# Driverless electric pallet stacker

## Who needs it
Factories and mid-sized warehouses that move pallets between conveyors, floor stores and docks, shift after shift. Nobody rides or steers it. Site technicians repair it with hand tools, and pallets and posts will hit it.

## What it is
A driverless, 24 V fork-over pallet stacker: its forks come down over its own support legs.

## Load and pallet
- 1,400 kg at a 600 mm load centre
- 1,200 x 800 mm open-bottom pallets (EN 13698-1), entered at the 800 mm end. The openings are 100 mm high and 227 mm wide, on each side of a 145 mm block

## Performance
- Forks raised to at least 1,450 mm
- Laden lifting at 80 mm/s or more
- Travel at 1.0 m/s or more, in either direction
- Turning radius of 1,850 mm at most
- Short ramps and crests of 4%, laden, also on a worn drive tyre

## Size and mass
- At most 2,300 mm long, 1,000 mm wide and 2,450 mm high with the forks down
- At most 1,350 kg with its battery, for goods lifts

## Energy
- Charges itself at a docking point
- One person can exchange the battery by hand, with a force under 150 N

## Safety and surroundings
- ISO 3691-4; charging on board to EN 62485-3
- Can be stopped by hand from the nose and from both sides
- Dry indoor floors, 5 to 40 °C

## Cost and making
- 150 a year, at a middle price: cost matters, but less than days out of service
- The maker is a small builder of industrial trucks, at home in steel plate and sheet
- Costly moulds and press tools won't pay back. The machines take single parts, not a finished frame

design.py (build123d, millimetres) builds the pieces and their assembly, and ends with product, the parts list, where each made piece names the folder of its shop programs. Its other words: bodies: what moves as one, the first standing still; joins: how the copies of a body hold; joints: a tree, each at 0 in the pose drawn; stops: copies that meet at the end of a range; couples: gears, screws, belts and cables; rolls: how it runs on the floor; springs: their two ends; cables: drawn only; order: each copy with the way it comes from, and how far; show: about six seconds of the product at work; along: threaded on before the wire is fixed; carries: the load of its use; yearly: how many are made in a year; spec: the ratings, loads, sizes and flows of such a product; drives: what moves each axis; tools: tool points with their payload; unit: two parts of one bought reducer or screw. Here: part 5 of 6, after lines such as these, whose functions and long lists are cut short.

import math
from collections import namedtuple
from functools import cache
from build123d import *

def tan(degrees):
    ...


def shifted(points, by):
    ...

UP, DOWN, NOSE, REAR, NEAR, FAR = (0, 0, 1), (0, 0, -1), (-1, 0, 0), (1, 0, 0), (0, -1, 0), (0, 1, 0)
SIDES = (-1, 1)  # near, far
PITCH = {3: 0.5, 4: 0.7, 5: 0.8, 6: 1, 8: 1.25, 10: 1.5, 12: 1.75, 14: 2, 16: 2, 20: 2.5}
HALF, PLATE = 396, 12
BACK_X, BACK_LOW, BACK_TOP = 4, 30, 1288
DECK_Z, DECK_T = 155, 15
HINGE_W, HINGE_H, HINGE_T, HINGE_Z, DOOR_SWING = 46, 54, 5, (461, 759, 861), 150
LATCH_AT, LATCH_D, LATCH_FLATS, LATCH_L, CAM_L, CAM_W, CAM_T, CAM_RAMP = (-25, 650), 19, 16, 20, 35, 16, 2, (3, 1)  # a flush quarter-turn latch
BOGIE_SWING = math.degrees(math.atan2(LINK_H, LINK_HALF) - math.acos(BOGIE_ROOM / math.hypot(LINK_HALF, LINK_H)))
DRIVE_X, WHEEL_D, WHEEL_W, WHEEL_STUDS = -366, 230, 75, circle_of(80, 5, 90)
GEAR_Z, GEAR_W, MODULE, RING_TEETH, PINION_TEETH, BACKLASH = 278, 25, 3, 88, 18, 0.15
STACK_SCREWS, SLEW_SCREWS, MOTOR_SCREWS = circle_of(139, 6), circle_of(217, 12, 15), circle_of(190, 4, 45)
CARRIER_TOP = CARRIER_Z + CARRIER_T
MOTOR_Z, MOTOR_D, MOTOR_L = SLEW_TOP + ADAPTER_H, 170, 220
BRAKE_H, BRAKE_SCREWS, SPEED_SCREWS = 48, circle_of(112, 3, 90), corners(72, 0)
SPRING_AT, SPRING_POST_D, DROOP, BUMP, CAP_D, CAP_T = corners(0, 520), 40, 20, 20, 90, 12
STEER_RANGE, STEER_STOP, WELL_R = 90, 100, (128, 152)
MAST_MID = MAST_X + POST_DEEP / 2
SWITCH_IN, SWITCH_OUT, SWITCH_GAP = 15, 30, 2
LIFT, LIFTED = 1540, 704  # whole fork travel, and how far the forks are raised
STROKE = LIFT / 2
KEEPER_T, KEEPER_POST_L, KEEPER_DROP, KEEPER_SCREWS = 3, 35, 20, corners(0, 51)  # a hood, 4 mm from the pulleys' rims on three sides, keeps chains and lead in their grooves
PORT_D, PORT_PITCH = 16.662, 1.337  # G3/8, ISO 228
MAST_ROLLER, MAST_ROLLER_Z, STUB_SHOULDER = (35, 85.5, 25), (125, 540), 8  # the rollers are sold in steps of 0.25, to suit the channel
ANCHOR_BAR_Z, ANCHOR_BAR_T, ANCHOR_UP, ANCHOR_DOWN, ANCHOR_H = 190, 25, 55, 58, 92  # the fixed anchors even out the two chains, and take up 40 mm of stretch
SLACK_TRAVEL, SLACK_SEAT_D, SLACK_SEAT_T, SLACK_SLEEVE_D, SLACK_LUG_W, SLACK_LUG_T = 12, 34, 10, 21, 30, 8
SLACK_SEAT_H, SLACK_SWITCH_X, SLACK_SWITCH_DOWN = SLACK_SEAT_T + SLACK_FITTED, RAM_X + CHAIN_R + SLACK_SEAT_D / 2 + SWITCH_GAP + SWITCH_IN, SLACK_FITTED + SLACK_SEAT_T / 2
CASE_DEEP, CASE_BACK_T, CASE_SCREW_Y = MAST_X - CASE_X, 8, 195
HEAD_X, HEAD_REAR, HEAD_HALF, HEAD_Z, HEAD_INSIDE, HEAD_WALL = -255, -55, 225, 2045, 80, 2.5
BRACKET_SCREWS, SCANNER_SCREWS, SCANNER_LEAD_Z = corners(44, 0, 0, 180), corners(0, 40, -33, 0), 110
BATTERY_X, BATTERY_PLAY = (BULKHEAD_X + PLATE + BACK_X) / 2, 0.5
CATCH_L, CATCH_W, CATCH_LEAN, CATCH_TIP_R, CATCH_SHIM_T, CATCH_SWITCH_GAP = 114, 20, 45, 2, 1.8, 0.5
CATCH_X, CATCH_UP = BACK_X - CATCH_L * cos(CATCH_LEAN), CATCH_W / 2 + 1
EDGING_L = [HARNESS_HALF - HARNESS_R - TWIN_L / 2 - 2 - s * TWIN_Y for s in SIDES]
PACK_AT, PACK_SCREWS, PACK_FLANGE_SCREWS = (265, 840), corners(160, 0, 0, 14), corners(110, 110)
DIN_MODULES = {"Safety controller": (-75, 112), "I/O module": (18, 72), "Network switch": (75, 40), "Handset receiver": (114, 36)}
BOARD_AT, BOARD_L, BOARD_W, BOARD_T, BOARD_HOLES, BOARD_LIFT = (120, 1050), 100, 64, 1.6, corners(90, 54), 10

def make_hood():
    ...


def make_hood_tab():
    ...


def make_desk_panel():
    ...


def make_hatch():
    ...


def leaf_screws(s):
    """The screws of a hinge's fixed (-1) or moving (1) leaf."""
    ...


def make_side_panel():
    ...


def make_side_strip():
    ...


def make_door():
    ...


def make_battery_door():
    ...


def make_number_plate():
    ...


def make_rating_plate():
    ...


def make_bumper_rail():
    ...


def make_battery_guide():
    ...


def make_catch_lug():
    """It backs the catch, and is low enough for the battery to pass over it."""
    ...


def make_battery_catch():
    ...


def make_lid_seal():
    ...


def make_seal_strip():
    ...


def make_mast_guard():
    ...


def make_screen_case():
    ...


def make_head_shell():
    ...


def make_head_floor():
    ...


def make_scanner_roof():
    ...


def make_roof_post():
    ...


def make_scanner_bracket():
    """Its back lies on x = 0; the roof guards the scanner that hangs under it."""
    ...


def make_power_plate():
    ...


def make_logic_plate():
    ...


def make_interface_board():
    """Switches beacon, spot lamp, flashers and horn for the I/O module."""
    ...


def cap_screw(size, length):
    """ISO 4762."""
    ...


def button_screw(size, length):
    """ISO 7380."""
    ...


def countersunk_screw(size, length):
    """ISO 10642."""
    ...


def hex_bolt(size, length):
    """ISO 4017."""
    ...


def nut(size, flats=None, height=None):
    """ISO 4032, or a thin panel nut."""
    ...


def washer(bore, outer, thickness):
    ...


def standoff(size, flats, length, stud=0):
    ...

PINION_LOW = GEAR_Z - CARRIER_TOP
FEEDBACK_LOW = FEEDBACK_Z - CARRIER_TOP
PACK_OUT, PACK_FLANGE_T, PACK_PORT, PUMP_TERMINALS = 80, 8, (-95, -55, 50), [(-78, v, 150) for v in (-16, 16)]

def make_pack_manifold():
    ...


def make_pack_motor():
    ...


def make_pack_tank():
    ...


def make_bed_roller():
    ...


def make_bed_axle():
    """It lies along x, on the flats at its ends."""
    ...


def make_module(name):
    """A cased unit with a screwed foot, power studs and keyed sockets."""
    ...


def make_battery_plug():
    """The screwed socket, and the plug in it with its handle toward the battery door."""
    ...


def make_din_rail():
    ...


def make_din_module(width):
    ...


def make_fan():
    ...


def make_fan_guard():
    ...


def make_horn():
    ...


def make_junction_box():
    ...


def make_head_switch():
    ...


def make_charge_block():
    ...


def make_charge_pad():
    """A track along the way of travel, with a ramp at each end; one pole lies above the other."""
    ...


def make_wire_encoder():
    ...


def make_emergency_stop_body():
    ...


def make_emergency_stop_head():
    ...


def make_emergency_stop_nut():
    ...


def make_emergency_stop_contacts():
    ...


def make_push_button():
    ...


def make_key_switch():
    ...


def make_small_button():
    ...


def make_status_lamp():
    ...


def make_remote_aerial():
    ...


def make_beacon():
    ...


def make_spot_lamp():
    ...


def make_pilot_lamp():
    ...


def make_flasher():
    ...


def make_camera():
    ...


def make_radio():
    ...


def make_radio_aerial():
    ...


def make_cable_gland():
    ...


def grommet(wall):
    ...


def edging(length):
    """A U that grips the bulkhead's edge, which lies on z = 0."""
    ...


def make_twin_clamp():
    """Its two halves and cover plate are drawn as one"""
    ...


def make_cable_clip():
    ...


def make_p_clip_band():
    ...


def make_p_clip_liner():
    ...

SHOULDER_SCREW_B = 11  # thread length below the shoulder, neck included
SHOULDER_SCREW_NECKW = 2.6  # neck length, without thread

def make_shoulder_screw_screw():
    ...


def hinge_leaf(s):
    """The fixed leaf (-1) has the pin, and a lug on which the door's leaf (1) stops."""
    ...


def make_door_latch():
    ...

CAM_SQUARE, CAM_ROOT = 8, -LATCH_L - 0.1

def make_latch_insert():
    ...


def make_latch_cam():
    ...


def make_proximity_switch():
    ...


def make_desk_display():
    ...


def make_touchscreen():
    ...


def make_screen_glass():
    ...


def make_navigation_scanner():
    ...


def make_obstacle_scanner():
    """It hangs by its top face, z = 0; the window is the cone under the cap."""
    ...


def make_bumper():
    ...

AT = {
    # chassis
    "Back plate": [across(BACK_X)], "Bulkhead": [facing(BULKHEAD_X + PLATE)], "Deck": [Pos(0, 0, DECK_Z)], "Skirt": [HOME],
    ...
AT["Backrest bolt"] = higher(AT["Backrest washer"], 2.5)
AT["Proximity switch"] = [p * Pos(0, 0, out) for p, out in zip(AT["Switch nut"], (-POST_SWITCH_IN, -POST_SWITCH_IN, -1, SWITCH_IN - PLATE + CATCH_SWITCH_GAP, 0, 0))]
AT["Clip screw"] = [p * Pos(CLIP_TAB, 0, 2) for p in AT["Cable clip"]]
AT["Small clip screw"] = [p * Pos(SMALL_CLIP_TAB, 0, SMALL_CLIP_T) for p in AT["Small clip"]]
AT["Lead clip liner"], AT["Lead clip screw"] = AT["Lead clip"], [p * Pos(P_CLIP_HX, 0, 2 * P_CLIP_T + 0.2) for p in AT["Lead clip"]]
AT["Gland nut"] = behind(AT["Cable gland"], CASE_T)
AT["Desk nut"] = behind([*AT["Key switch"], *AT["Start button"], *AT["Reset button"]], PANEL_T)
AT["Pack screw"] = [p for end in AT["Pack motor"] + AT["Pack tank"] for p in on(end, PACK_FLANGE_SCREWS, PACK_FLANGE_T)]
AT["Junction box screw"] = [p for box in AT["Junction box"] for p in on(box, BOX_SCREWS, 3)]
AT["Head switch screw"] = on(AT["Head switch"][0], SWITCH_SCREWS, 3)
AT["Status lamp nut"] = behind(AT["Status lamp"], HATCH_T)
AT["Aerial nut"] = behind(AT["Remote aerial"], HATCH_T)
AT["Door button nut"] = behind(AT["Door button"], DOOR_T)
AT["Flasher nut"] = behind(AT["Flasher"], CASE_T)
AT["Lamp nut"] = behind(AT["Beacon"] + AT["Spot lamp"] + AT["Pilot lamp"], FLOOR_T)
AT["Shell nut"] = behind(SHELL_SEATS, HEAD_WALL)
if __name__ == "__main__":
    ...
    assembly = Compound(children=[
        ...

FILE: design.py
        *[place * make_battery_guide() for place in AT["Battery guide"]],  # Battery guide
        *[place * make_catch_lug() for place in AT["Catch lug"]],  # Catch lug
        *[place * make_battery_catch() for place in AT["Battery catch"]],  # Battery catch
        *[place * washer(8.1, 14, CATCH_SHIM_T) for place in AT["Catch shim"]],  # Catch shim
        *[place * make_shoulder_screw_screw() for place in AT["Catch screw"]],  # Catch screw
        *[place * make_bed_axle() for place in AT["Bed axle"]],  # Bed axle
        *[place * make_bed_roller() for place in AT["Bed roller"]],  # Bed roller
        *[place * cap_screw(6, 16) for place in AT["Bed screw"]],  # Bed screw
        *[place * make_pack_manifold() for place in AT["Pack manifold"]],  # Pack manifold
        *[place * make_pack_motor() for place in AT["Pack motor"]],  # Pack motor
        *[place * make_pack_tank() for place in AT["Pack tank"]],  # Pack tank
        *[place * cap_screw(10, 20) for place in AT["Pack bolt"]],  # Pack bolt
        *[place * make_power_plate() for place in AT["Power plate"]],  # Power plate
        *[place * cap_screw(6, 16) for place in AT["Power plate screw"]],  # Power plate screw
        *[place * cap_screw(5, 12) for place in AT["Power module screw"]],  # Power module screw
        *[place * make_module("Traction controller") for place in AT["Traction controller"]],  # Traction controller
        *[place * make_module("Steering drive") for place in AT["Steering drive"]],  # Steering drive
        *[place * make_module("Converter") for place in AT["Converter"]],  # Converter
        *[place * make_module("Main fuse") for place in AT["Main fuse"]],  # Main fuse
        *[place * make_module("Control fuse") for place in AT["Control fuse"]],  # Control fuse
        *[place * make_module("Steering fuse") for place in AT["Steering fuse"]],  # Steering fuse
        *[place * make_module("Pump fuse") for place in AT["Pump fuse"]],  # Pump fuse
        *[place * make_module("Charge fuse") for place in AT["Charge fuse"]],  # Charge fuse
        *[place * make_module("Key relay") for place in AT["Key relay"]],  # Key relay
        *[place * make_module("Precharge relay") for place in AT["Precharge relay"]],  # Precharge relay
        *[place * make_module("Fan timer") for place in AT["Fan timer"]],  # Fan timer
        *[place * make_module("Main contactor") for place in AT["Main contactor"]],  # Main contactor
        *[place * make_module("Contactor") for place in AT["Contactor"]],  # Contactor
        *[place * make_logic_plate() for place in AT["Logic plate"]],  # Logic plate
        *[place * button_screw(6, 20) for place in AT["Logic plate screw"]],  # Logic plate screw
        *[place * cap_screw(5, 10) for place in AT["Logic module screw"]],  # Logic module screw
        *[place * make_module("Computer") for place in AT["Computer"]],  # Computer
        *[place * make_battery_plug() for place in AT["Battery plug"]],  # Battery plug
        *[place * cap_screw(5, 10) for place in AT["Plug screw"]],  # Plug screw
        *[place * cap_screw(5, 10) for place in AT["Fuse screw"]],  # Fuse screw
        *[place * make_lid_seal() for place in AT["Lid seal"]],  # Lid seal
        *[place * make_seal_strip() for place in AT["Seal strip"]],  # Seal strip
        *[place * button_screw(4, 10) for place in AT["Seal screw"]],  # Seal screw
        *[place * make_twin_clamp() for place in AT["Twin clamp"]],  # Twin clamp
        *[place * cap_screw(6, 40) for place in AT["Twin clamp screw"]],  # Twin clamp screw
        *[place * edging(EDGING_L[0]) for place in AT["Long edging"]],  # Long edging
        *[place * edging(EDGING_L[1]) for place in AT["Short edging"]],  # Short edging
        *[place * make_din_rail() for place in AT["DIN rail"]],  # DIN rail
        *[place * button_screw(5, 6) for place in AT["DIN rail screw"]],  # DIN rail screw
        *[place * make_din_module(DIN_MODULES["Safety controller"][1]) for place in AT["Safety controller"]],  # Safety controller
        *[place * make_din_module(DIN_MODULES["I/O module"][1]) for place in AT["I/O module"]],  # I/O module
        *[place * make_din_module(DIN_MODULES["Network switch"][1]) for place in AT["Network switch"]],  # Network switch
        *[place * make_din_module(DIN_MODULES["Handset receiver"][1]) for place in AT["Handset receiver"]],  # Handset receiver
        *[place * standoff(3, 5.5, BOARD_LIFT, 4.5) for place in AT["Board standoff"]],  # Board standoff
        *[place * make_interface_board() for place in AT["Interface board"]],  # Interface board
        *[place * cap_screw(3, 6) for place in AT["Board screw"]],  # Board screw
        *[place * make_fan() for place in AT["Fan"]],  # Fan
        *[place * make_fan_guard() for place in AT["Fan guard"]],  # Fan guard
        *[place * cap_screw(4, 35) for place in AT["Fan screw"]],  # Fan screw
        *[place * make_horn() for place in AT["Horn"]],  # Horn
        *[place * cap_screw(6, 12) for place in AT["Horn screw"]],  # Horn screw
        *[place * make_charge_block() for place in AT["Charge block"]],  # Charge block
        *[place * make_charge_pad() for place in AT["Charge pad"]],  # Charge pad
        *[place * cap_screw(6, 12) for place in AT["Charge screw"]],  # Charge screw
        *[place * make_wire_encoder() for place in AT["Wire encoder"]],  # Wire encoder
        *[place * cap_screw(5, 12) for place in AT["Wire encoder screw"]],  # Wire encoder screw
        *[place * nut(12, 17, 4) for place in AT["Switch nut"]],  # Switch nut
        *[place * make_p_clip_band() for place in AT["Lead clip"]],  # Lead clip
        *[place * make_p_clip_liner() for place in AT["Lead clip liner"]],  # Lead clip liner
        *[place * make_screen_case() for place in AT["Screen case"]],  # Screen case
        *[place * button_screw(4, 10) for place in AT["Case screw"]],  # Case screw
        *[place * make_touchscreen() for place in AT["Touchscreen"]],  # Touchscreen
        *[place * make_screen_glass() for place in AT["Screen glass"]],  # Screen glass
        *[place * button_screw(4, 12) for place in AT["Bezel screw"]],  # Bezel screw
        *[place * nut(4) for place in AT["Bezel nut"]],  # Bezel nut
        *[place * make_flasher() for place in AT["Flasher"]],  # Flasher
        *[place * make_cable_gland() for place in AT["Cable gland"]],  # Cable gland
        *[place * make_head_floor() for place in AT["Head floor"]],  # Head floor
        *[place * cap_screw(8, 16) for place in AT["Head screw"]],  # Head screw
        *[place * make_head_shell() for place in AT["Head shell"]],  # Head shell
        *[place * make_navigation_scanner() for place in AT["Navigation scanner"]],  # Navigation scanner
        *[place * cap_screw(5, 12) for place in AT["Navigation screw"]],  # Navigation screw
        *[place * standoff(6, 10, HEAD_INSIDE) for place in AT["Head standoff"]],  # Head standoff
        *[place * button_screw(6, 12) for place in AT["Standoff screw"]],  # Standoff screw
        *[place * make_roof_post() for place in AT["Roof post"]],  # Roof post
        *[place * make_scanner_roof() for place in AT["Scanner roof"]],  # Scanner roof
        *[place * countersunk_screw(6, 80) for place in AT["Roof screw"]],  # Roof screw
        *[place * make_junction_box() for place in AT["Junction box"]],  # Junction box
        *[place * make_head_switch() for place in AT["Head switch"]],  # Head switch
        *[place * make_beacon() for place in AT["Beacon"]],  # Beacon
        *[place * make_spot_lamp() for place in AT["Spot lamp"]],  # Spot lamp
        *[place * make_pilot_lamp() for place in AT["Pilot lamp"]],  # Pilot lamp
        *[place * washer(12.2, 26, 1.5) for place in AT["Shell gasket"]],  # Shell gasket
        *[place * make_camera() for place in AT["Camera"]],  # Camera
        *[place * make_radio() for place in AT["Radio"]],  # Radio
        *[place * make_radio_aerial() for place in AT["Radio aerial"]],  # Radio aerial
        *[place * grommet(DECK_T) for place in AT["Grommet"]],  # Grommet
        *[place * grommet(PLATE) for place in AT["Plate grommet"]],  # Plate grommet
        *[place * grommet(CASE_BACK_T) for place in AT["Case grommet"]],  # Case grommet
        *[place * make_cable_clip() for place in AT["Cable clip"]],  # Cable clip
        *[place * make_mast_guard() for place in AT["Mast guard"]],  # Mast guard
        *[place * button_screw(5, 10) for place in AT["Guard screw"]],  # Guard screw
        *[place * make_bumper_rail() for place in AT["Bumper rail"]],  # Bumper rail
        *[place * countersunk_screw(5, 10) for place in AT["Rail screw"]],  # Rail screw
        *[place * make_bumper() for place in AT["Bumper"]],  # Bumper
        *[place * make_scanner_bracket() for place in AT["Scanner bracket"]],  # Scanner bracket
        *[place * button_screw(5, 10) for place in AT["Bracket screw"]],  # Bracket screw
        *[place * make_obstacle_scanner() for place in AT["Obstacle scanner"]],  # Obstacle scanner
        *[place * button_screw(4, 10) for place in AT["Scanner screw"]],  # Scanner screw
        *[place * make_hood() for place in AT["Hood"]],  # Hood
        *[place * make_hood_tab() for place in AT["Hood tab"]],  # Hood tab
        *[place * make_desk_panel() for place in AT["Desk panel"]],  # Desk panel
        *[place * button_screw(4, 10) for place in AT["Panel screw"]],  # Panel screw
        *[place * nut(4) for place in AT["Panel screw nut"]],  # Panel screw nut
        *[place * make_desk_display() for place in AT["Desk display"]],  # Desk display
        *[place * make_emergency_stop_body() for place in AT["Stop button"]],  # Stop button
        *[place * make_emergency_stop_head() for place in AT["Stop button head"]],  # Stop button head
        *[place * make_emergency_stop_nut() for place in AT["Stop button nut"]],  # Stop button nut
        *[place * make_emergency_stop_contacts() for place in AT["Stop button contacts"]],  # Stop button contacts
        *[place * make_key_switch() for place in AT["Key switch"]],  # Key switch
        *[place * make_push_button() for place in AT["Start button"]],  # Start button
        *[place * make_push_button() for place in AT["Reset button"]],  # Reset button
        *[place * make_hatch() for place in AT["Hatch"]],  # Hatch
        *[place * button_screw(6, 16) for place in AT["Hatch screw"]],  # Hatch screw
        *[place * make_status_lamp() for place in AT["Status lamp"]],  # Status lamp
        *[place * make_remote_aerial() for place in AT["Remote aerial"]],  # Remote aerial
        *[place * make_side_panel() for place in AT["Side panel"]],  # Side panel
        *[place * make_door() for place in AT["Door"]],  # Door
        *[place * make_side_strip() for place in AT["Side strip"]],  # Side strip
        *[place * make_battery_door() for place in AT["Battery door"]],  # Battery door
        *[place * button_screw(5, 10) for place in AT["Side screw"]],  # Side screw
        *[place * hinge_leaf(-1) for place in AT["Hinge"]],  # Hinge
        *[place * hinge_leaf(1) for place in AT["Hinge leaf"]],  # Hinge leaf
        *[place * button_screw(5, 6) for place in AT["Hinge screw"]],  # Hinge screw
        *[place * button_screw(5, 6) for place in AT["Door screw"]],  # Door screw
        *[place * make_door_latch() for place in AT["Door latch"]],  # Door latch
        *[place * make_latch_insert() for place in AT["Latch insert"]],  # Latch insert
        *[place * make_latch_cam() for place in AT["Latch cam"]],  # Latch cam
        *[place * button_screw(5, 8) for place in AT["Latch screw"]],  # Latch screw
        *[place * nut(LATCH_D, 22, 3) for place in AT["Latch nut"]],  # Latch nut
        *[place * make_small_button() for place in AT["Door button"]],  # Door button
        *[place * make_number_plate() for place in AT["Number plate"]],  # Number plate
        *[place * make_rating_plate() for place in AT["Rating plate"]],  # Rating plate
        *[place * button_screw(6, 25) for place in AT["Hood screw"]],  # Hood screw
        *[place * hex_bolt(12, 25) for place in AT["Backrest bolt"]],  # Backrest bolt
        *[place * make_proximity_switch() for place in AT["Proximity switch"]],  # Proximity switch
        *[place * button_screw(4, 8) for place in AT["Clip screw"]],  # Clip screw
        *[place * button_screw(5, 10) for place in AT["Lead clip screw"]],  # Lead clip screw
        *[place * nut(16, 20, 4) for place in AT["Gland nut"]],  # Gland nut
        *[place * nut(22, 27, 5) for place in AT["Desk nut"]],  # Desk nut
        *[place * cap_screw(5, 16) for place in AT["Pack screw"]],  # Pack screw
        *[place * cap_screw(4, 8) for place in AT["Junction box screw"]],  # Junction box screw
        *[place * cap_screw(4, 8) for place in AT["Head switch screw"]],  # Head switch screw
        *[place * nut(22, 27, 5) for place in AT["Status lamp nut"]],  # Status lamp nut
        *[place * nut(12, 17, 4) for place in AT["Aerial nut"]],  # Aerial nut
        *[place * nut(12, 17, 4) for place in AT["Door button nut"]],  # Door button nut
        *[place * nut(12, 17, 4) for place in AT["Flasher nut"]],  # Flasher nut
        *[place * nut(12, 17, 4) for place in AT["Lamp nut"]],  # Lamp nut
        *[place * nut(12, 17, 4) for place in AT["Shell nut"]],  # Shell nut
    ])


# ======== The product
def made(material, finish, *names):
    return {name: {"folder": name.lower().replace(" ", "_"), "material": material, "finish": finish} for name in names}


def unit(name, material, finish, grams, threads=None):
    return {"bought": name, "material": material, "finish": finish, "grams": grams, **({"threads": threads} if threads else {})}


def thread(d, start, end, male=False, pitch=None, points=((0, 0),)):
    return [{"male": male, "d": d, "pitch": pitch or PITCH[d], "from": [u, v, start], "to": [u, v, end]} for u, v in points]


CASTOR = "heavy swivel castor, top plate 135 x 110, 125 x 40 polyurethane, 400 kg"
DRIVE_WHEEL = "polyurethane drive wheel 230 x 75, 5 holes, 1000 kg"
FOLLOWER = "cam follower bearing KR30, M12x1.5 stud"
GEARBOX = "upright helical and bevel wheel gearbox 28:1, taper roller bearings, oil filled"
TRACTION_MOTOR = "AC traction motor 24 V 1.5 kW, 2800 rpm"
BRAKE = "spring-applied brake 16 N m, 24 V, bore 20, 128 x 48, with release screws"
SPEED_ENCODER = "hollow-shaft incremental encoder, two safe channels"
SLEWING_RING = "bolted crossed roller bearing 115 x 240 x 28, static 135 kN"
STEERING_MOTOR = "servo gear motor 24 V 400 W with planetary reducer 40:1"
ANGLE_ENCODER = "multi-turn absolute encoder 58 mm, keyed 10 mm shaft with a tapped end, two safe channels, 24 V"
POWER_PACK = "hydraulic power pack 24 V 3 kW, 6 l/min, 180 bar, with check, relief and proportional lowering valves"
CHARGE_CONTACT = "charging contact plate, two poles, 100 A"
BED_ROLLER = "conveyor roller 40 x 136 on ball bearings, 14 mm axle with drilled flats, 150 kg"
HINGE = "surface hinge 46 x 54, screwed from behind, stops at 150 degrees"
LATCH = "quarter-turn latch 19 x 20, slotted, cam 35, with detents"
P_CLIP = "P-clip 6 mm, band 12 wide, rubber-lined steel, M5"
LEAD_TENSIONER = "spring cable tensioner with a clamp for 6 mm, 30 N, 30 mm each way, M8 stud"
TOUCHSCREEN = "19 inch panel touchscreen 24 V 25 W"
RADIO = "wireless network client 24 V 3 W with whip aerial"
STOP_BUTTON = "emergency stop button 22 mm, 40 mm head, twist release, 2 NC"
PACK_THREADS = [{"male": False, "d": 5, "pitch": PITCH[5], "from": [u, s * 30, PACK_OUT + w], "to": [u, s * 18, PACK_OUT + w]} for s in SIDES for u, w in PACK_FLANGE_SCREWS]
NUT_22 = unit("panel nut M22x1.5", "PA6", "grey plastic", 3, thread(22, 0, 5, pitch=1.5))
NUT_12 = unit("panel nut M12x1", "brass", "nickel", 4, thread(12, 0, 4, pitch=1))

PIECES = {
    **made("structural steel S355", "black paint", "Back plate", "Bulkhead", "Deck", "Battery shelf", "Battery lid", "Roof plate", "Knee", "Hood lug", "Leg", "Foot tie", "Near post",
           "Far post", "Cylinder steady", "Screen back", "Cap cheek", "Cap lid", "Head tie", "Carriage cheek", "Stub axle", "Lower bar", "Upper bar", "Side bar", "Anchor bar", "Wire lug",
           "Heel plate", "Cylinder base", "Barrel", "Head flange", "Carrier", "Guide sleeve", "Fork", "Fork tip", "Side panel", "Side strip", "Door", "Battery door", "Scanner bracket",
           "Battery stop", "Battery guide", "Catch lug", "Switch lug"),
    **made("mild steel S235", "black paint", "Skirt", "Backrest hoop", "Backrest rail", "Backrest slat", "Backrest strut", "Fork conduit"),
    **made("steel DC01", "black paint", "Screen case"),
    **made("structural steel S355", "zinc steel", "Link plate", "Roller lug", "Spring cap", "Steady cap", "Battery catch", "Slack seat"),
    **made("alloy steel 42CrMo4", "blackened steel", "Roller axle", "Ring gear", "Crosshead"),
    **made("case-hardening steel 16MnCr5", "blackened steel", "Steering pinion"),
    **made("hardened shaft steel", "blackened steel", "Bogie pin", "Spring post", "Floating post"),
    **made("steel C45", "blackened steel", "Chain pulley"),
    **made("acetal (POM)", "white plastic", "Feedback pinion"),
    **made("aluminium 6061-T6", "aluminium", "Motor adapter"),
    **made("spring steel", "red paint", "Drive spring"),
    **made("stainless steel 304", "stainless steel", "Slack spring"),
    **made("rubber EPDM", "black rubber", "Lid seal"),
    **made("cast iron", "cast iron", "Gland"),
    **made("hardened shaft steel", "chrome", "Ram"),
    **made("steel C45", "steel", "Piston"),
    **made("aluminium 5052-H32", "aluminium", "Power plate", "Bumper rail", "Rating plate"),
    **made("mild steel S235", "zinc steel", "Logic plate", "Chain keeper", "Seal strip"),
    **made("FR4", "green plastic", "Interface board"),
    **made("mild steel S235", "white paint", "Head floor"),
    **made("ABS", "white plastic", "Head shell", "Hood", "Hood tab"),
    **made("PC", "clear", "Mast guard"),
    **made("stainless steel 304", "stainless steel", "Roof post"),
    **made("aluminium 6061-T6", "black paint", "Scanner roof"),
    **made("aluminium 5052-H32", "black paint", "Desk panel", "Hatch"),
    **made("aluminium 5052-H32", "#1f7a4a paint", "Number plate"),
    "Cap screw": {"bought": "ISO7380 M10x20", "finish": "blackened steel"},
    "Load roller": unit("polyurethane load roller 74 x 70, steel core for 6204 bearings, 600 kg", "polyurethane on steel", "#b5451e plastic", 800),
    "Roller bearing inner": {"bought": "BEARING 6204"},
    "Roller bearing outer": {"bought": "BEARING 6204"},
    "Roller shim": unit("shim ring DIN 988 20 x 28 x 1", "steel", "steel", 2),
    "Axle pin": unit("slotted spring pin ISO 8752 4 x 40, heavy duty, 11.24 kN", "spring steel", "blackened steel", 2.4),
    "Spring pin": unit("slotted spring pin ISO 8752 5 x 40, heavy duty, 17.54 kN", "spring steel", "blackened steel", 3.687),
    "Castor plate": unit(CASTOR, "steel", "zinc steel", 560),
    "Castor fork": unit(CASTOR, "steel", "zinc steel", 700),
    "Castor wheel": unit(CASTOR, "polyurethane on cast iron", "#b5451e plastic", 1300),
    "Castor bolt": {"bought": "ISO4017 M8x20"},
    "Gearbox case": unit(GEARBOX, "cast iron", "dark grey paint", 17000, thread(8, GEAR_Z, GEAR_Z - 16, points=STACK_SCREWS)),
    "Wheel axle": unit(GEARBOX, "steel", "steel", 3000, thread(12, 10, -15, True, points=WHEEL_STUDS)),
    "Layshaft": unit(GEARBOX, "steel", "steel", 1300),
    "Input shaft": unit(GEARBOX, "steel", "steel", 600),
    "Axle bearing": unit(GEARBOX, "bearing steel", "ground steel", 280),
    "Axle seal": unit(GEARBOX, "rubber NBR", "black rubber", 25),
    "Wheel centre": unit(DRIVE_WHEEL, "cast iron", "grey paint", 4500),
    "Tyre": unit(DRIVE_WHEEL, "polyurethane", "#b5451e plastic", 1400),
    "Wheel nut": {"bought": "ISO4032 M12"},
    "Slewing outer ring": unit(SLEWING_RING, "bearing steel", "ground steel", 3970),
    "Slewing inner ring": unit(SLEWING_RING, "bearing steel", "ground steel", 2830),
    "Slewing screw": {"bought": "ISO4762 M8x35"},
    "Stack screw": {"bought": "ISO4762 M8x90"},
    "Motor stator": unit(TRACTION_MOTOR, "steel and copper", "dark grey paint", 16000, thread(6, MOTOR_L, MOTOR_L - 14, points=BRAKE_SCREWS)),
    "Motor rotor": unit(TRACTION_MOTOR, "steel", "steel", 6000),
    "Motor bearing": unit(TRACTION_MOTOR, "bearing steel", "ground steel", 130),
    "Motor screw": {"bought": "ISO4762 M8x25"},
    "Brake body": unit(BRAKE, "steel", "zinc steel", 2350, thread(4, BRAKE_H, BRAKE_H - 10, points=SPEED_SCREWS)),
    "Brake disc": unit(BRAKE, "steel hub with linings", "black", 255),
    "Brake screw": {"bought": "ISO4762 M6x60"},
    "Speed encoder": unit(SPEED_ENCODER, "aluminium", "black paint", 180),
    "Speed encoder disc": unit(SPEED_ENCODER, "steel", "steel", 40),
    "Speed encoder screw": {"bought": "ISO4762 M4x10"},
    "Steering motor": unit(STEERING_MOTOR, "steel and aluminium", "black paint", 6000),
    "Steering shaft": unit(STEERING_MOTOR, "steel", "steel", 900, thread(8, PINION_LOW + 0.5, PINION_LOW + 19)),
    "Steering screw": {"bought": "ISO4762 M8x25"},
    "Pinion washer": unit("large washer ISO 7093 M8", "steel", "zinc steel", 6),
    "Pinion screw": {"bought": "ISO4762 M8x16"},
    "Angle encoder": unit(ANGLE_ENCODER, "aluminium", "blue paint", 420),
    "Angle encoder shaft": unit(ANGLE_ENCODER, "steel", "steel", 80, thread(4, FEEDBACK_LOW, FEEDBACK_LOW + 12)),
    "Angle encoder screw": {"bought": "ISO4762 M5x16"},
    "Feedback washer": unit("penny washer 4.3 x 20 x 1", "steel", "zinc steel", 2),
    "Feedback screw": {"bought": "ISO4762 M4x10"},
    "Guide bush": unit("wrapped composite bush 40 x 44 x 40", "steel strip with bronze and PTFE lining", "tin-plated steel", 80),
    "Post bolt": {"bought": "ISO4017 M20x45"},
    "Floating washer": unit("hardened thick washer DIN 6340 M16", "steel", "blackened steel", 64),
    "Floating bolt": {"bought": "ISO4017 M16x50"},
    "Spring screw": {"bought": "ISO4017 M16x70"},
    "Gland screw": {"bought": "ISO4762 M8x35"},
    "Wiper": unit("rod wiper seal 40 x 48 x 5", "rubber NBR", "black rubber", 4),
    "Guide band": unit("split rod guide ring 40 x 45 x 9.5", "fabric-reinforced resin", "brown plastic", 4),
    "Steady screw": {"bought": "ISO4762 M8x25"},
    "Foot bolt": {"bought": "ISO4017 M16x45"},
    "Port fitting": unit("hose adapter G3/8, ISO 1179-2 with its captive seal, with hose-burst valve", "steel", "zinc steel", 90, thread(PORT_D, 0, -12, True, PORT_PITCH)),
    "Piston screw": {"bought": "ISO4762 M12x120"},

    "Guide ring": unit("split piston guide ring 50 x 45 x 14.8", "fabric-reinforced resin", "brown plastic", 7),
    "Piston seal": unit("hydraulic piston seal 50 x 40 x 7, polyurethane u-cup, 400 bar", "rubber polyurethane 93 shore a", "blue", 6),
    "O-ring": {"bought": "ORING 14x2"},
    "Crosshead washer": unit("hardened thick washer DIN 6340 M12", "steel", "blackened steel", 33),
    "Crosshead screw": {"bought": "ISO4762 M12x35"},
    "Pulley bearing inner": unit("double-row ball bearing 3207-2RS, 35 x 72 x 27", "bearing steel", "ground steel", 150),
    "Pulley bearing outer": unit("double-row ball bearing 3207-2RS, 35 x 72 x 27", "bearing steel", "ground steel", 290),
    "Pulley circlip": unit("shaft circlip DIN 471 35 x 1.5, groove 33 x 1.6", "spring steel", "blackened steel", 4),
    "Bore circlip": unit("bore circlip DIN 472 72 x 2.5, groove 75 x 2.65", "spring steel", "blackened steel", 20),
    "Chain anchor": unit("leaf chain anchor bolt M14 for BL534", "steel", "blackened steel", 190, thread(14, ANCHOR_UP - 3, -ANCHOR_DOWN, True)),
    "Anchor nut": {"bought": "ISO4032 M14"},
    "Anchor lock nut": {"bought": "ISO4032 M14"},
    "Keeper post": unit("hexagon standoff M6 x 35, male-female", "steel", "zinc steel", 22, thread(6, 0, -9, True) + thread(6, KEEPER_POST_L, KEEPER_POST_L - 18)),
    "Keeper screw": {"bought": "ISO7380 M6x12"},
    "Lead tensioner": unit(LEAD_TENSIONER, "steel", "zinc steel", 65, thread(8, 0, -12, True)),
    "Tensioner clamp": unit(LEAD_TENSIONER, "steel", "zinc steel", 45),
    "Mast roller inner": unit("mast roller bearing 35 x 85.5 x 25, static 45 kN", "bearing steel", "ground steel", 200),
    "Mast roller outer": unit("mast roller bearing 35 x 85.5 x 25, static 45 kN", "bearing steel", "ground steel", 640),
    "Roller circlip": unit("shaft circlip DIN 471 35 x 1.5, groove 33 x 1.6", "spring steel", "blackened steel", 4),
    "Lug shim": unit("pack of shim rings DIN 988 8 x 14, 4 thick as drawn", "steel", "steel", 3),
    "Lug bolt": {"bought": "ISO4017 M8x35"},
    "Side roller nut": unit("thin self-locking hexagon nut M12x1.5", "steel", "zinc steel", 9, thread(12, 0, 6, pitch=1.5)),
    "Side roller stud": unit(FOLLOWER, "bearing steel", "ground steel", 45, thread(12, -11, -25, True, 1.5)),
    "Side roller": unit(FOLLOWER, "bearing steel", "ground steel", 50),
    "Backrest washer": {"bought": "ISO7089 M12"},
    "Photo eye": unit("photoelectric sensor 24 V, 0.5 m", "plastic", "black plastic", 25),
    "Eye screw": {"bought": "ISO4762 M4x25"},
    "Small clip": unit("screw-on P-clip for a 4 mm cable, M4", "PA6", "black plastic", 1),
    "Small clip screw": {"bought": "ISO7380 M4x8"},
    "Battery": unit("lead-acid traction battery 24 V 280 Ah, 12 cells in a steel case, central watering", "steel, lead and acid", "dark grey paint", 250000),
    "Catch shim": unit("shim ring DIN 988 8 x 14 x 1.8", "steel", "steel", 2),
    "Catch screw": unit("shoulder screw 8 x 10, M6, ISO 7379, 12.9", "alloy steel 12.9", "blackened steel", 11.1, thread(6, -SHOULDER_SCREW_NECKW, -SHOULDER_SCREW_B, True)),
    "Bed axle": unit(BED_ROLLER, "steel", "zinc steel", 210),
    "Bed roller": unit(BED_ROLLER, "steel", "zinc steel", 480),
    "Bed screw": {"bought": "ISO4762 M6x16"},
    "Pack manifold": unit(POWER_PACK, "aluminium", "aluminium", 4200, PACK_THREADS),
    "Pack motor": unit(POWER_PACK, "steel and copper", "black paint", 11000),
    "Pack tank": unit(POWER_PACK, "HDPE, with oil", "white plastic", 2900),
    "Pack bolt": {"bought": "ISO4762 M10x20"},
    "Power plate screw": {"bought": "ISO4762 M6x16"},
    "Power module screw": {"bought": "ISO4762 M5x12"},
    "Traction controller": unit("AC traction controller 24 V 250 A, CAN, with safe torque off", "plastic and metal", "black plastic", 1800),
    "Steering drive": unit("steering servo drive 24 V 50 A, CAN, with safe torque off", "plastic and metal", "black plastic", 700),
    "Converter": unit("isolated DC converter 24 V to 24 V, 350 W, fused outputs", "plastic and metal", "aluminium", 600),
    "Main fuse": unit("covered fuse holder with 300 A strip fuse", "plastic and metal", "black plastic", 260),
    "Control fuse": unit("fuse holder with 30 A bolt-down fuse", "plastic and metal", "black plastic", 45),
    "Steering fuse": unit("fuse holder with 60 A bolt-down fuse", "plastic and metal", "black plastic", 45),
    "Pump fuse": unit("fuse holder with 160 A strip fuse", "plastic and metal", "black plastic", 170),
    "Charge fuse": unit("fuse holder with 125 A strip fuse", "plastic and metal", "black plastic", 170),
    "Key relay": unit("battery guard relay 24 V 40 A, with key input, off delay and low-voltage cut-off", "plastic and metal", "blue plastic", 90),
    "Precharge relay": unit("precharge relay 24 V with a 4.7 ohm 25 W resistor and mirror contact", "plastic and metal", "grey plastic", 110),
    "Fan timer": unit("run-on timer relay 24 V, 60 minutes, fused 2 A output", "plastic and metal", "grey plastic", 70),
    "Main contactor": unit("DC contactor 24 V 400 A, with mirror contact", "plastic and metal", "grey plastic", 900),
    "Contactor": unit("DC contactor 24 V 200 A, with mirror contact", "plastic and metal", "grey plastic", 650),
    "Logic plate screw": {"bought": "ISO7380 M6x20", "finish": "blackened steel"},
    "Logic module screw": {"bought": "ISO4762 M5x10"},
    "Computer": unit("fanless industrial computer 24 V 40 W, CAN and Ethernet", "plastic and metal", "dark grey paint", 2200),
    "Battery plug": unit("battery plug and socket 320 A, EN 1175, with pull handle", "plastic and metal", "red plastic", 900),
    "Plug screw": {"bought": "ISO4762 M5x10"},
    "Fuse screw": {"bought": "ISO4762 M5x10"},
    "Seal screw": {"bought": "ISO7380 M4x10"},
    "Twin clamp": unit("twin cable clamp for 2 x 16 mm with cover plate, M6", "PP", "green plastic", 35),
    "Twin clamp screw": {"bought": "ISO4762 M6x40"},
    **{name: unit(f"clip-on edge protector for 12 mm plate, with a steel spring core, {length:.0f} long", "rubber EPDM", "black rubber", round(0.12 * length)) for name, length in zip(("Long edging", "Short edging"), EDGING_L)},
    "DIN rail": unit("top-hat rail 35 x 7.5, EN 60715", "steel", "zinc steel", 100),
    "DIN rail screw": {"bought": "ISO7380 M5x6"},
    "Safety controller": unit("safety controller 24 V, two channels, with speed and position monitor and brake output, rail clip", "plastic", "yellow plastic", 700),
    "I/O module": unit("CAN input and output module 24 V, rail clip", "plastic", "grey plastic", 300),
    "Network switch": unit("Ethernet switch, 5 ports that also feed 24 V, rail clip", "plastic", "blue plastic", 300),
    "Handset receiver": unit("433 MHz receiver for the service handset, 24 V, with safe stop and enable outputs, rail clip", "plastic", "orange plastic", 200),
    "Board standoff": unit("hexagon standoff M3 x 10, male-female", "brass", "brass", 2, thread(3, 0, -4.5, True) + thread(3, BOARD_LIFT, 3)),
    "Board screw": {"bought": "ISO4762 M3x6"},
    "Fan": unit("brushless axial fan 80 x 80 x 25, 24 V 2 W, 60 m3/h, with speed signal", "plastic", "black plastic", 85),
    "Fan guard": unit("wire finger guard for an 80 mm fan", "steel", "nickel", 16),
    "Fan screw": {"bought": "ISO4762 M4x35"},
    "Horn": unit("disc horn 24 V 1.5 A", "steel", "black paint", 250),
    "Horn screw": {"bought": "ISO4762 M6x12"},
    "Charge block": unit(CHARGE_CONTACT, "plastic", "black plastic", 190),
    "Charge pad": unit(CHARGE_CONTACT, "copper", "copper", 65),
    "Charge screw": {"bought": "ISO4762 M6x12"},
    "Wire encoder": unit("draw-wire encoder 2 m, two safe channels, 24 V", "aluminium", "blue paint", 550),
    "Wire encoder screw": {"bought": "ISO4762 M5x12"},
    "Switch nut": NUT_12,
    "Lead clip": unit(P_CLIP, "zinc steel", "zinc steel", 4.4),
    "Lead clip liner": {**unit(P_CLIP, "rubber", "black rubber", 0.7), "flexible": True},
    "Case screw": {"bought": "ISO7380 M4x10", "finish": "blackened steel"},
    "Touchscreen": unit(TOUCHSCREEN, "aluminium", "#23262e paint", 5200),
    "Screen glass": unit(TOUCHSCREEN, "glass", "#4f7f8c plastic", 520),
    "Bezel screw": {"bought": "ISO7380 M4x12"},
    "Bezel nut": {"bought": "ISO4032 M4"},
    "Flasher": unit("amber LED flasher lamp 24 V 3 W", "PC", "#e07a18 plastic", 90, thread(12, 0, -12, True, 1)),
    "Cable gland": unit("cable gland M16x1.5", "brass", "nickel", 25, thread(16, 0, -8, True, 1.5)),
    "Head screw": {"bought": "ISO4762 M8x16"},
    "Navigation scanner": unit("360 degree navigation laser scanner 24 V 10 W, Ethernet", "aluminium and glass", "black plastic", 900),
    "Navigation screw": {"bought": "ISO4762 M5x12"},
    "Head standoff": unit("hexagon standoff M6 x 80, female-female", "steel", "zinc steel", 46, thread(6, 0, 18) + thread(6, HEAD_INSIDE, HEAD_INSIDE - 18)),
    "Standoff screw": {"bought": "ISO7380 M6x12"},
    "Roof screw": {"bought": "ISO10642 M6x80", "finish": "blackened steel"},
    "Junction box": unit("sensor junction box, 6 keyed M8 sockets, 24 V", "plastic", "grey plastic", 70),
    "Head switch": unit("sealed Ethernet switch, 5 keyed M8 ports that also feed 24 V", "plastic", "blue plastic", 120),
    "Beacon": unit("green LED beacon lamp 24 V 3 W", "PC", "#c8ffe8 plastic", 130, thread(12, 0, -12, True, 1)),
    "Spot lamp": unit("blue LED floor spot lamp 24 V 6 W", "aluminium", "#1a22d0 paint", 220, thread(12, 0, -12, True, 1)),
    "Pilot lamp": unit("panel indicator lamp 12 mm, LED, 24 V DC, blue", "PC", "#6f8cff plastic", 10, thread(12, 0, -16, True, 1)),
    "Shell gasket": unit("flat rubber gasket 12 x 26 x 1.5", "rubber EPDM", "black rubber", 1),
    "Camera": unit("camera module 24 V 2 W, M12 stem", "aluminium and glass", "black plastic", 30, thread(12, 0, -10, True, 1)),
    "Radio": unit(RADIO, "plastic", "#dbe6f2 plastic", 90, thread(12, 0, -12, True, 1)),
    "Radio aerial": unit(RADIO, "plastic", "black plastic", 15),
    "Grommet": unit("rubber grommet for a 40 mm hole in 15 mm, 34 mm bore", "rubber EPDM", "black rubber", 10),
    "Plate grommet": unit("rubber grommet for a 40 mm hole in 12 mm, 34 mm bore", "rubber EPDM", "black rubber", 10),
    "Case grommet": unit("rubber grommet for a 40 mm hole in 8 mm, 34 mm bore", "rubber EPDM", "black rubber", 10),
    "Cable clip": unit("screw-on cable clip with a strap, 37 x 13 inside", "PA6", "black plastic", 3),
    "Guard screw": {"bought": "ISO7380 M5x10", "finish": "blackened steel"},
    "Rail screw": {"bought": "ISO10642 M5x10"},
    "Bumper": unit("safety contact edge 18 x 32, self-adhesive", "rubber EPDM", "#3a3d42 rubber", 900),
    "Bracket screw": {"bought": "ISO7380 M5x10", "finish": "blackened steel"},
    "Obstacle scanner": unit("270 degree safety laser scanner 24 V 4 W", "aluminium and glass", "#22262a plastic", 350, thread(4, 0, -8, points=shifted(SCANNER_SCREWS, (-SCANNER_SCREWS[0][0], 0)))),
    "Scanner screw": {"bought": "ISO7380 M4x10", "finish": "blackened steel"},
    "Panel screw": {"bought": "ISO7380 M4x10", "finish": "blackened steel"},
    "Panel screw nut": {"bought": "ISO4032 M4"},
    "Desk display": unit("10 inch service display 24 V, with adhesive gasket", "glass and plastic", "#30343c plastic", 600),
    "Stop button": unit(STOP_BUTTON, "pa6", "black plastic", 14, thread(22, -13, -0.5, True, 1.5)),
    "Stop button head": unit(STOP_BUTTON, "pa6", "red plastic", 14),
    "Stop button nut": unit(STOP_BUTTON, "pa6", "grey plastic", 4, thread(22, -8, -2, pitch=1.5)),
    "Stop button contacts": unit(STOP_BUTTON, "pa6", "grey plastic", 28),
    "Key switch": unit("panel key switch 22 mm, 2 positions, 2 poles, 24 V", "PA6", "black plastic", 50, thread(22, 0, -13, True, 1.5)),
    "Start button": unit("push button 22 mm, 24 V, white", "PA6", "light grey plastic", 30, thread(22, 0, -13, True, 1.5)),
    "Reset button": unit("push button 22 mm, 24 V, black", "PA6", "black plastic", 30, thread(22, 0, -13, True, 1.5)),
    "Hatch screw": {"bought": "ISO7380 M6x16", "finish": "blackened steel"},
    "Status lamp": unit("dome signal lamp 22 mm, LED, 24 V, blue", "PC", "#2a2ae0 plastic", 35, thread(22, 0, -13, True, 1.5)),
    "Remote aerial": unit("stub aerial 433 MHz for the service handset", "steel", "stainless steel", 60, thread(12, 0, -14, True, 1)),
    "Side screw": {"bought": "ISO7380 M5x10", "finish": "blackened steel"},
    "Hinge": unit(HINGE, "zinc", "chrome", 45, thread(5, 0, HINGE_T, points=leaf_screws(-1))),
    "Hinge leaf": unit(HINGE, "zinc", "chrome", 35, thread(5, 0, HINGE_T, points=leaf_screws(1))),
    "Hinge screw": {"bought": "ISO7380 M5x6"},
    "Door screw": {"bought": "ISO7380 M5x6"},
    "Door latch": unit(LATCH, "zinc", "black paint", 22, thread(LATCH_D, 0, -LATCH_L, True, 1)),
    "Latch insert": unit(LATCH, "zinc", "black paint", 18, thread(5, CAM_ROOT - CAM_T + 0.2, CAM_ROOT + 10)),
    "Latch cam": unit(LATCH, "steel", "blackened steel", 10),
    "Latch screw": {"bought": "ISO7380 M5x8"},
    "Latch nut": unit("lock nut M19x1", "steel", "zinc steel", 3, thread(LATCH_D, 0, 3, pitch=1)),
    "Door button": unit("push button 12 mm, 24 V", "steel", "dark grey plastic", 12, thread(12, 0, -14, True, 1)),
    "Hood screw": {"bought": "ISO7380 M6x25", "finish": "blackened steel"},
    "Backrest bolt": {"bought": "ISO4017 M12x25"},
    "Proximity switch": unit("inductive safety proximity switch M12x1 x 45, flush, 4 mm range, two outputs, 24 V", "brass", "nickel", 30, thread(12, SWITCH_OUT - 5, -SWITCH_IN, True, 1)),
    "Clip screw": {"bought": "ISO7380 M4x8"},
    "Lead clip screw": {"bought": "ISO7380 M5x10"},
    "Gland nut": unit("lock nut M16x1.5", "brass", "nickel", 6, thread(16, 0, 4, pitch=1.5)),
    "Desk nut": NUT_22,
    "Pack screw": {"bought": "ISO4762 M5x16"},
    "Junction box screw": {"bought": "ISO4762 M4x8"},
    "Head switch screw": {"bought": "ISO4762 M4x8"},
    "Status lamp nut": NUT_22,
    "Aerial nut": NUT_12,
    "Door button nut": NUT_12,
    "Flasher nut": NUT_12,
    "Lamp nut": NUT_12,
    "Shell nut": NUT_12,
}


def each(*names):
    return [f"{name}-{k + 1}" for name in names for k in range(len(AT[name]))]


def some(names, *numbers):
    return [f"{name}-{k}" for name in names.split(", ") for k in numbers]


def place_of(copy):
    name, _, number = copy.rpartition("-")
    return AT[name][int(number) - 1]


def axis_of(copy):
    return [round(v, 5) + 0 for v in Plane(place_of(copy)).z_dir]


def spot(copy, u=0, v=0, w=0):
    """A point of a copy, in the product's frame."""
    return [round(c, 2) for c in (place_of(copy) * Pos(u, v, w)).position]


CARRIAGE_WELDMENT = each("Lower bar", "Upper bar", "Carriage cheek", "Anchor bar", "Wire lug", "Stub axle", "Heel plate", "Fork", "Fork tip", "Fork conduit", "Side bar", "Switch lug")
BACKREST = each("Backrest hoop", "Backrest rail", "Backrest slat", "Backrest strut")
BODIES = {
    "chassis": ["Back plate-1"],
    "carrier": each("Carrier", "Slewing outer ring", "Slewing screw", "Steering motor", "Steering screw", "Angle encoder", "Angle encoder screw", "Guide sleeve", "Guide bush"),
    "drive head": each("Gearbox case", "Axle bearing", "Axle seal", "Ring gear", "Slewing inner ring", "Motor adapter", "Stack screw", "Motor stator", "Motor bearing", "Motor screw",
                       "Brake body", "Brake screw", "Speed encoder", "Speed encoder screw"),
    "drive wheel": each("Wheel axle", "Wheel centre", "Tyre", "Wheel nut"),
    "layshaft": ["Layshaft-1"],
    "rotor": each("Motor rotor", "Input shaft", "Brake disc", "Speed encoder disc"),
    "steering pinion": each("Steering shaft", "Steering pinion", "Pinion washer", "Pinion screw"),
    "feedback pinion": each("Angle encoder shaft", "Feedback pinion", "Feedback washer", "Feedback screw"),
    "ram": each("Ram", "Piston", "Piston screw", "Piston seal", "Guide ring", "O-ring", "Crosshead", "Crosshead washer", "Crosshead screw", "Pulley bearing inner", "Pulley circlip",
                "Keeper post", "Chain keeper", "Keeper screw"),
    "carriage": [*CARRIAGE_WELDMENT, *BACKREST, *each("Mast roller inner", "Roller circlip", "Roller lug", "Lug shim", "Lug bolt", "Side roller stud", "Side roller nut", "Backrest washer", "Backrest bolt"),
                 *each("Photo eye", "Eye screw", "Small clip", "Small clip screw", "Lead tensioner", "Tensioner clamp"), *some("Junction box screw", 3, 4), "Junction box-2",
                 *some("Proximity switch, Switch nut", 5, 6)],
    **{f"anchor {k}": some("Chain anchor, Anchor nut, Anchor lock nut", k + 2) + some("Slack seat", k) for k in (1, 2)},
    "door": ["Door-1", *some("Hinge leaf", 1, 2, 3), *some("Door screw", *range(1, 7)), *some("Door latch, Latch nut", 1)],
    "battery door": ["Battery door-1", *some("Hinge leaf", 4, 5, 6), *some("Door screw", *range(7, 13)), *some("Door latch, Latch nut, Door button, Door button nut", 2),
                     *some("Stop button, Stop button head, Stop button nut, Stop button contacts", 3)],
    **{f"latch {k}": some("Latch insert, Latch cam, Latch screw", k) for k in (1, 2)},
    "battery": ["Battery-1"],
    "battery catch": each("Battery catch", "Catch screw", "Catch shim"),
    **{f"bed roller {k}": some("Bed roller", k) for k in range(1, 7)},
    **{f"pulley {k}": some("Chain pulley, Pulley bearing outer, Bore circlip", k) for k in (1, 2)},
    **{f"castor {k}": some("Castor fork", k) for k in (1, 2)},
    **{f"castor wheel {k}": some("Castor wheel", k) for k in (1, 2)},
    **{f"bogie {k}": some("Link plate, Roller axle", 2 * k - 1, 2 * k) + some("Roller bearing inner, Roller shim, Axle pin", *range(4 * k - 3, 4 * k + 1)) for k in (1, 2)},
    **{f"load roller {k}": some("Load roller", k) + some("Roller bearing outer", 2 * k - 1, 2 * k) for k in (1, 2, 3, 4)},
    **{f"mast roller {k}": some("Mast roller outer", k) for k in (1, 2, 3, 4)},
    **{f"side roller {k}": some("Side roller", k) for k in (1, 2, 3, 4)},
}


def hinge(name, parent, body, copy, axis=None, **more):
    """A hinge on the axis of that copy."""
    return {"name": name, "type": "hinge", "on": parent, "moves": body, "at": spot(copy), "axis": axis or axis_of(copy), **more}


DOORS = ("door", "battery door")
CATCH_FOOT = CATCH_L + CATCH_W / 2 * tan(CATCH_LEAN) - CATCH_TIP_R / tan(45 - CATCH_LEAN / 2)  # where the open catch lies on the shelf
CATCH_SWING = round(180 - CATCH_LEAN + math.degrees(math.asin((CATCH_UP - CATCH_W / 2) / CATCH_FOOT)), 2)
# On a level floor the carrier stands at 0; below that the wheel drops into dips.
JOINTS = [
    {"name": "suspension", "type": "slide", "on": "chassis", "moves": "carrier", "at": [DRIVE_X, 0, CARRIER_TOP], "axis": UP, "range": [-DROOP, BUMP]},
    hinge("steering", "carrier", "drive head", "Ring gear-1", range=[-STEER_RANGE, STEER_RANGE]),
    hinge("traction", "drive head", "drive wheel", "Tyre-1"),
    hinge("layshaft", "drive head", "layshaft", "Layshaft-1"),
    hinge("rotor", "drive head", "rotor", "Motor rotor-1"),
    hinge("steering pinion", "carrier", "steering pinion", "Steering pinion-1"),
    hinge("feedback pinion", "carrier", "feedback pinion", "Feedback pinion-1"),
    {"name": "ram", "type": "slide", "on": "chassis", "moves": "ram", "at": spot("Gland-1"), "axis": UP, "range": [-LIFTED / 2, STROKE - LIFTED / 2]},
    {"name": "lift", "type": "slide", "on": "chassis", "moves": "carriage", "at": [MAST_MID, 0, LIFTED + sum(MAST_ROLLER_Z) / 2], "axis": UP, "range": [-LIFTED, LIFT - LIFTED]},
    *[{"name": f"slack {k}", "type": "slide", "on": "carriage", "moves": f"anchor {k}", "at": spot(f"Slack seat-{k}", w=SLACK_SEAT_H), "axis": UP, "range": [-SLACK_TRAVEL, 0], "holds_by": "load"} for k in (1, 2)],
    *[hinge(f"pulley {k}", "ram", f"pulley {k}", f"Pulley bearing outer-{k}") for k in (1, 2)],
    *[hinge(f"castor {k}", "chassis", f"castor {k}", f"Castor fork-{k}") for k in (1, 2)],
    *[hinge(f"castor wheel {k}", f"castor {k}", f"castor wheel {k}", f"Castor wheel-{k}") for k in (1, 2)],
    *[hinge(f"bogie {k}", "chassis", f"bogie {k}", f"Bogie pin-{k}", FAR, range=[-round(BOGIE_SWING, 2), round(BOGIE_SWING, 2)]) for k in (1, 2)],
    *[hinge(f"load roller {k}", f"bogie {(k + 1) // 2}", f"load roller {k}", f"Load roller-{k}") for k in (1, 2, 3, 4)],
    *[hinge(f"mast roller {k}", "carriage", f"mast roller {k}", f"Mast roller outer-{k}") for k in (1, 2, 3, 4)],
    *[hinge(f"side roller {k}", "carriage", f"side roller {k}", f"Side roller-{k}") for k in (1, 2, 3, 4)],
    *[{"name": door, "type": "hinge", "on": "chassis", "moves": door, "at": spot(f"Hinge-{3 * k - 1}", w=HINGE_T), "axis": [0, 0, s], "range": [0, DOOR_SWING], "after": {f"latch {k}": 90},
       "holds_by": [f"Latch cam-{k}", "Back plate-1"]} for k, s, door in zip((1, 2), SIDES, DOORS)],
    *[hinge(f"latch {k}", door, f"latch {k}", f"Latch insert-{k}", range=[0, 90], holds_by=some("Latch insert, Door latch", k)) for k, door in enumerate(DOORS, 1)],
    hinge("battery catch", "chassis", "battery catch", "Battery catch-1", range=[0, CATCH_SWING], holds_by="hand"),
    {"name": "battery", "type": "slide", "on": "chassis", "moves": "battery", "at": spot("Battery-1"), "axis": FAR, "range": [-BATTERY_PLAY, 2 * HALF], "comes_out": True, "lifts_off": True,
     "after": {"latch 2": 90, "battery door": DOOR_SWING, "battery catch": CATCH_SWING}, "holds_by": ["Battery catch-1", "Battery-1"]},
    *[hinge(f"bed roller {k}", "chassis", f"bed roller {k}", f"Bed roller-{k}") for k in range(1, 7)],
]


def joined(kind, first, others):
    return [[first, other, kind] for other in others]


def paired(kind, firsts, seconds):
    return [[a, b, kind] for a, b in zip(firsts, seconds)]


# All welds are MAG fillets of 0.7 x the thinner plate, but for the V seam at the barrel's foot, which its spigot backs, and the forks' seams,
# which are vee'd by hand, welded through and ground flush. The head flange and the battery's lid are welded from below only, and the conduits TIG tacked
# every 150 mm. The posts are welded on a mandrel that lies between their webs and holds them parallel within 0.5 mm. The hood's tabs are solvent cemented.
# Screws have a nylon locking patch
# Those that clamp plastic are drawn to 0.7 N m only.
JOINS = [
    *joined("weld", "Back plate-1", each("Deck", "Skirt", "Battery shelf", "Battery lid", "Roof plate", "Knee", "Leg", "Foot tie", "Near post", "Far post", "Cylinder steady")),
    *joined("weld", "Deck-1", each("Bulkhead", "Skirt")), *joined("weld", "Bulkhead-1", each("Battery shelf", "Battery lid", "Knee", "Hood lug")),
    *joined("weld", "Battery shelf-1", each("Battery stop", "Catch lug")), *paired("weld", each("Battery guide"), each("Bulkhead", "Back plate")),
    *joined("weld", "Roof plate-1", each("Knee")), *joined("weld", "Foot tie-1", each("Leg")), *paired("weld", each("Leg"), each("Near post", "Far post")),
    *joined("weld", "Screen back-1", each("Near post", "Far post")), *joined("weld", "Cap lid-1", each("Cap cheek", "Head tie")), *joined("weld", "Head tie-1", each("Cap cheek")),
    *joined("weld", "Barrel-1", each("Cylinder base", "Head flange")), *joined("weld", "Carrier-1", each("Guide sleeve")),
    *joined("weld", "Lower bar-1", each("Carriage cheek", "Heel plate", "Side bar")), *joined("weld", "Upper bar-1", each("Carriage cheek", "Heel plate", "Side bar")),
    *joined("weld", "Anchor bar-1", each("Carriage cheek", "Switch lug") + some("Heel plate", 2, 3)), ["Wire lug-1", "Carriage cheek-2", "weld"], *paired("weld", each("Stub axle"), each("Carriage cheek") * 2),
    *paired("weld", each("Heel plate") * 2, some("Fork, Fork tip", 1, 1, 2, 2)), *paired("weld", each("Fork tip", "Fork conduit"), each("Fork") * 2),
    *joined("weld", "Backrest hoop-1", each("Backrest rail", "Backrest slat")), *joined("weld", "Backrest rail-1", each("Backrest slat", "Backrest strut")),
    *paired("press", each("Axle pin"), some("Link plate", 1, 2, 1, 2, 3, 4, 3, 4)),
    *[join for k in (1, 2, 3, 4) for join in joined("press", f"Load roller-{k}", some("Roller bearing outer", 2 * k - 1, 2 * k))],
    *paired("press", each("Spring pin"), each("Leg")), ["Piston seal-1", "Piston-1", "press"], ["Guide ring-1", "Piston-1", "snap"],
    *paired("press", some("Guide sleeve", 1, 1, 2), each("Guide bush")), ["Guide band-1", "Gland-1", "snap"],
    *joined("press", "Motor rotor-1", each("Input shaft", "Speed encoder disc")),
    *paired("snap", each("Pulley circlip", "Bore circlip", "Roller circlip"), ["Crosshead-1"] * 2 + each("Chain pulley", "Stub axle")),
    *joined("clamp", "DIN rail-1", each(*DIN_MODULES)), *joined("clamp", "Bulkhead-1", each("Long edging", "Short edging")), ["Lid seal-1", "Battery lid-1", "glue"],
    *joined("glue", "Side panel-1", each("Number plate", "Rating plate")), ["Desk display-1", "Desk panel-1", "glue"], ["Bumper-1", "Bumper rail-1", "glue"],
    ["Screen glass-1", "Touchscreen-1", "glue"], *joined("glue", "Hood-1", each("Hood tab")),
    *joined("glue", "Charge block-1", each("Charge pad")),
]


def put(copies, way=UP, travel=300):
    return [{"put": each(*copies.split(", ")) if isinstance(copies, str) else copies, "from": list(way), "travel": travel}]


def lead(copies, *moves):
    return [{"put": each(*copies.split(", ")) if isinstance(copies, str) else copies, "path": [list(move) for move in moves]}]


def fit(copies, travel=60, sense=1):
    """Each copy goes in along its own axis."""
    ways = {}
    for copy in each(*copies.split(", ")) if isinstance(copies, str) else copies:
        ways.setdefault(tuple(sense * v + 0 for v in axis_of(copy)), []).append(copy)
    return [step for way, group in ways.items() for step in put(group, way, travel)]


def group(name, *steps):
    return [{"group": name, "steps": [step for part in steps for step in part]}]


def bearing(name, k, travel=60):
    return put(some(f"{name} inner, {name} outer", k), axis_of(f"{name} inner-{k}"), travel)


def load_roller(k):
    return group(f"load roller {k}", put(some("Load roller", k)), bearing("Roller bearing", 2 * k - 1), bearing("Roller bearing", 2 * k), fit(some("Roller axle", k), 100), fit(some("Roller shim", 2 * k - 1, 2 * k)))


def bogie(k):
    return [*load_roller(2 * k - 1), *load_roller(2 * k),
            *group(f"bogie {k}", put(some("Link plate", 2 * k - 1)), put([f"@load roller {2 * k - 1}"], FAR, 60), put([f"@load roller {2 * k}"], FAR, 60), put(some("Link plate", 2 * k), FAR, 60),
                   fit(some("Axle pin", *range(4 * k - 3, 4 * k + 1)))),
            *put([f"@bogie {k}"], UP, 100), *fit(some("Bogie pin", k), 130), *fit(some("Spring pin", k))]


def pulley(k):
    return group(f"pulley {k}", put(some("Chain pulley", k)), bearing("Pulley bearing", k), fit(some("Bore circlip", k)))


def anchor(k):
    return group(f"anchor {k}", put(some("Chain anchor", k)), fit(some("Anchor lock nut", k), 70, -1))


def stop_button(k):
    return [*fit(some("Stop button, Stop button head", k)), *fit(some("Stop button nut", k), 30, -1), *fit(some("Stop button contacts", k), 30, -1)]


def side(k, panel, door, *plates):
    """Panel and door are hinged together aside, and slid to the rear until the latch's cam is in its slot."""
    s, first = SIDES[k - 1], 6 * k - 5
    return [*group(f"side {k}", put(panel), put(door, REAR), *[fit(some("Hinge, Hinge leaf", n)) for n in range(3 * k - 2, 3 * k + 1)], fit(some("Hinge screw, Door screw", *range(first, first + 6))),
                   fit(some("Door latch, Latch insert", k)), fit(some("Latch nut", k), 30), fit(some("Latch cam", k), 30, -1), fit(some("Latch screw", k), 30),
                   stop_button(k + 1), fit(some("Door button", k)), fit(some("Door button nut", k), 30), *plates),
            *lead([f"@side {k}"], (BACK_X - LATCH_AT[0] - CAM_L - 0.1, 0, 0), (0, 100 * s, 0))]
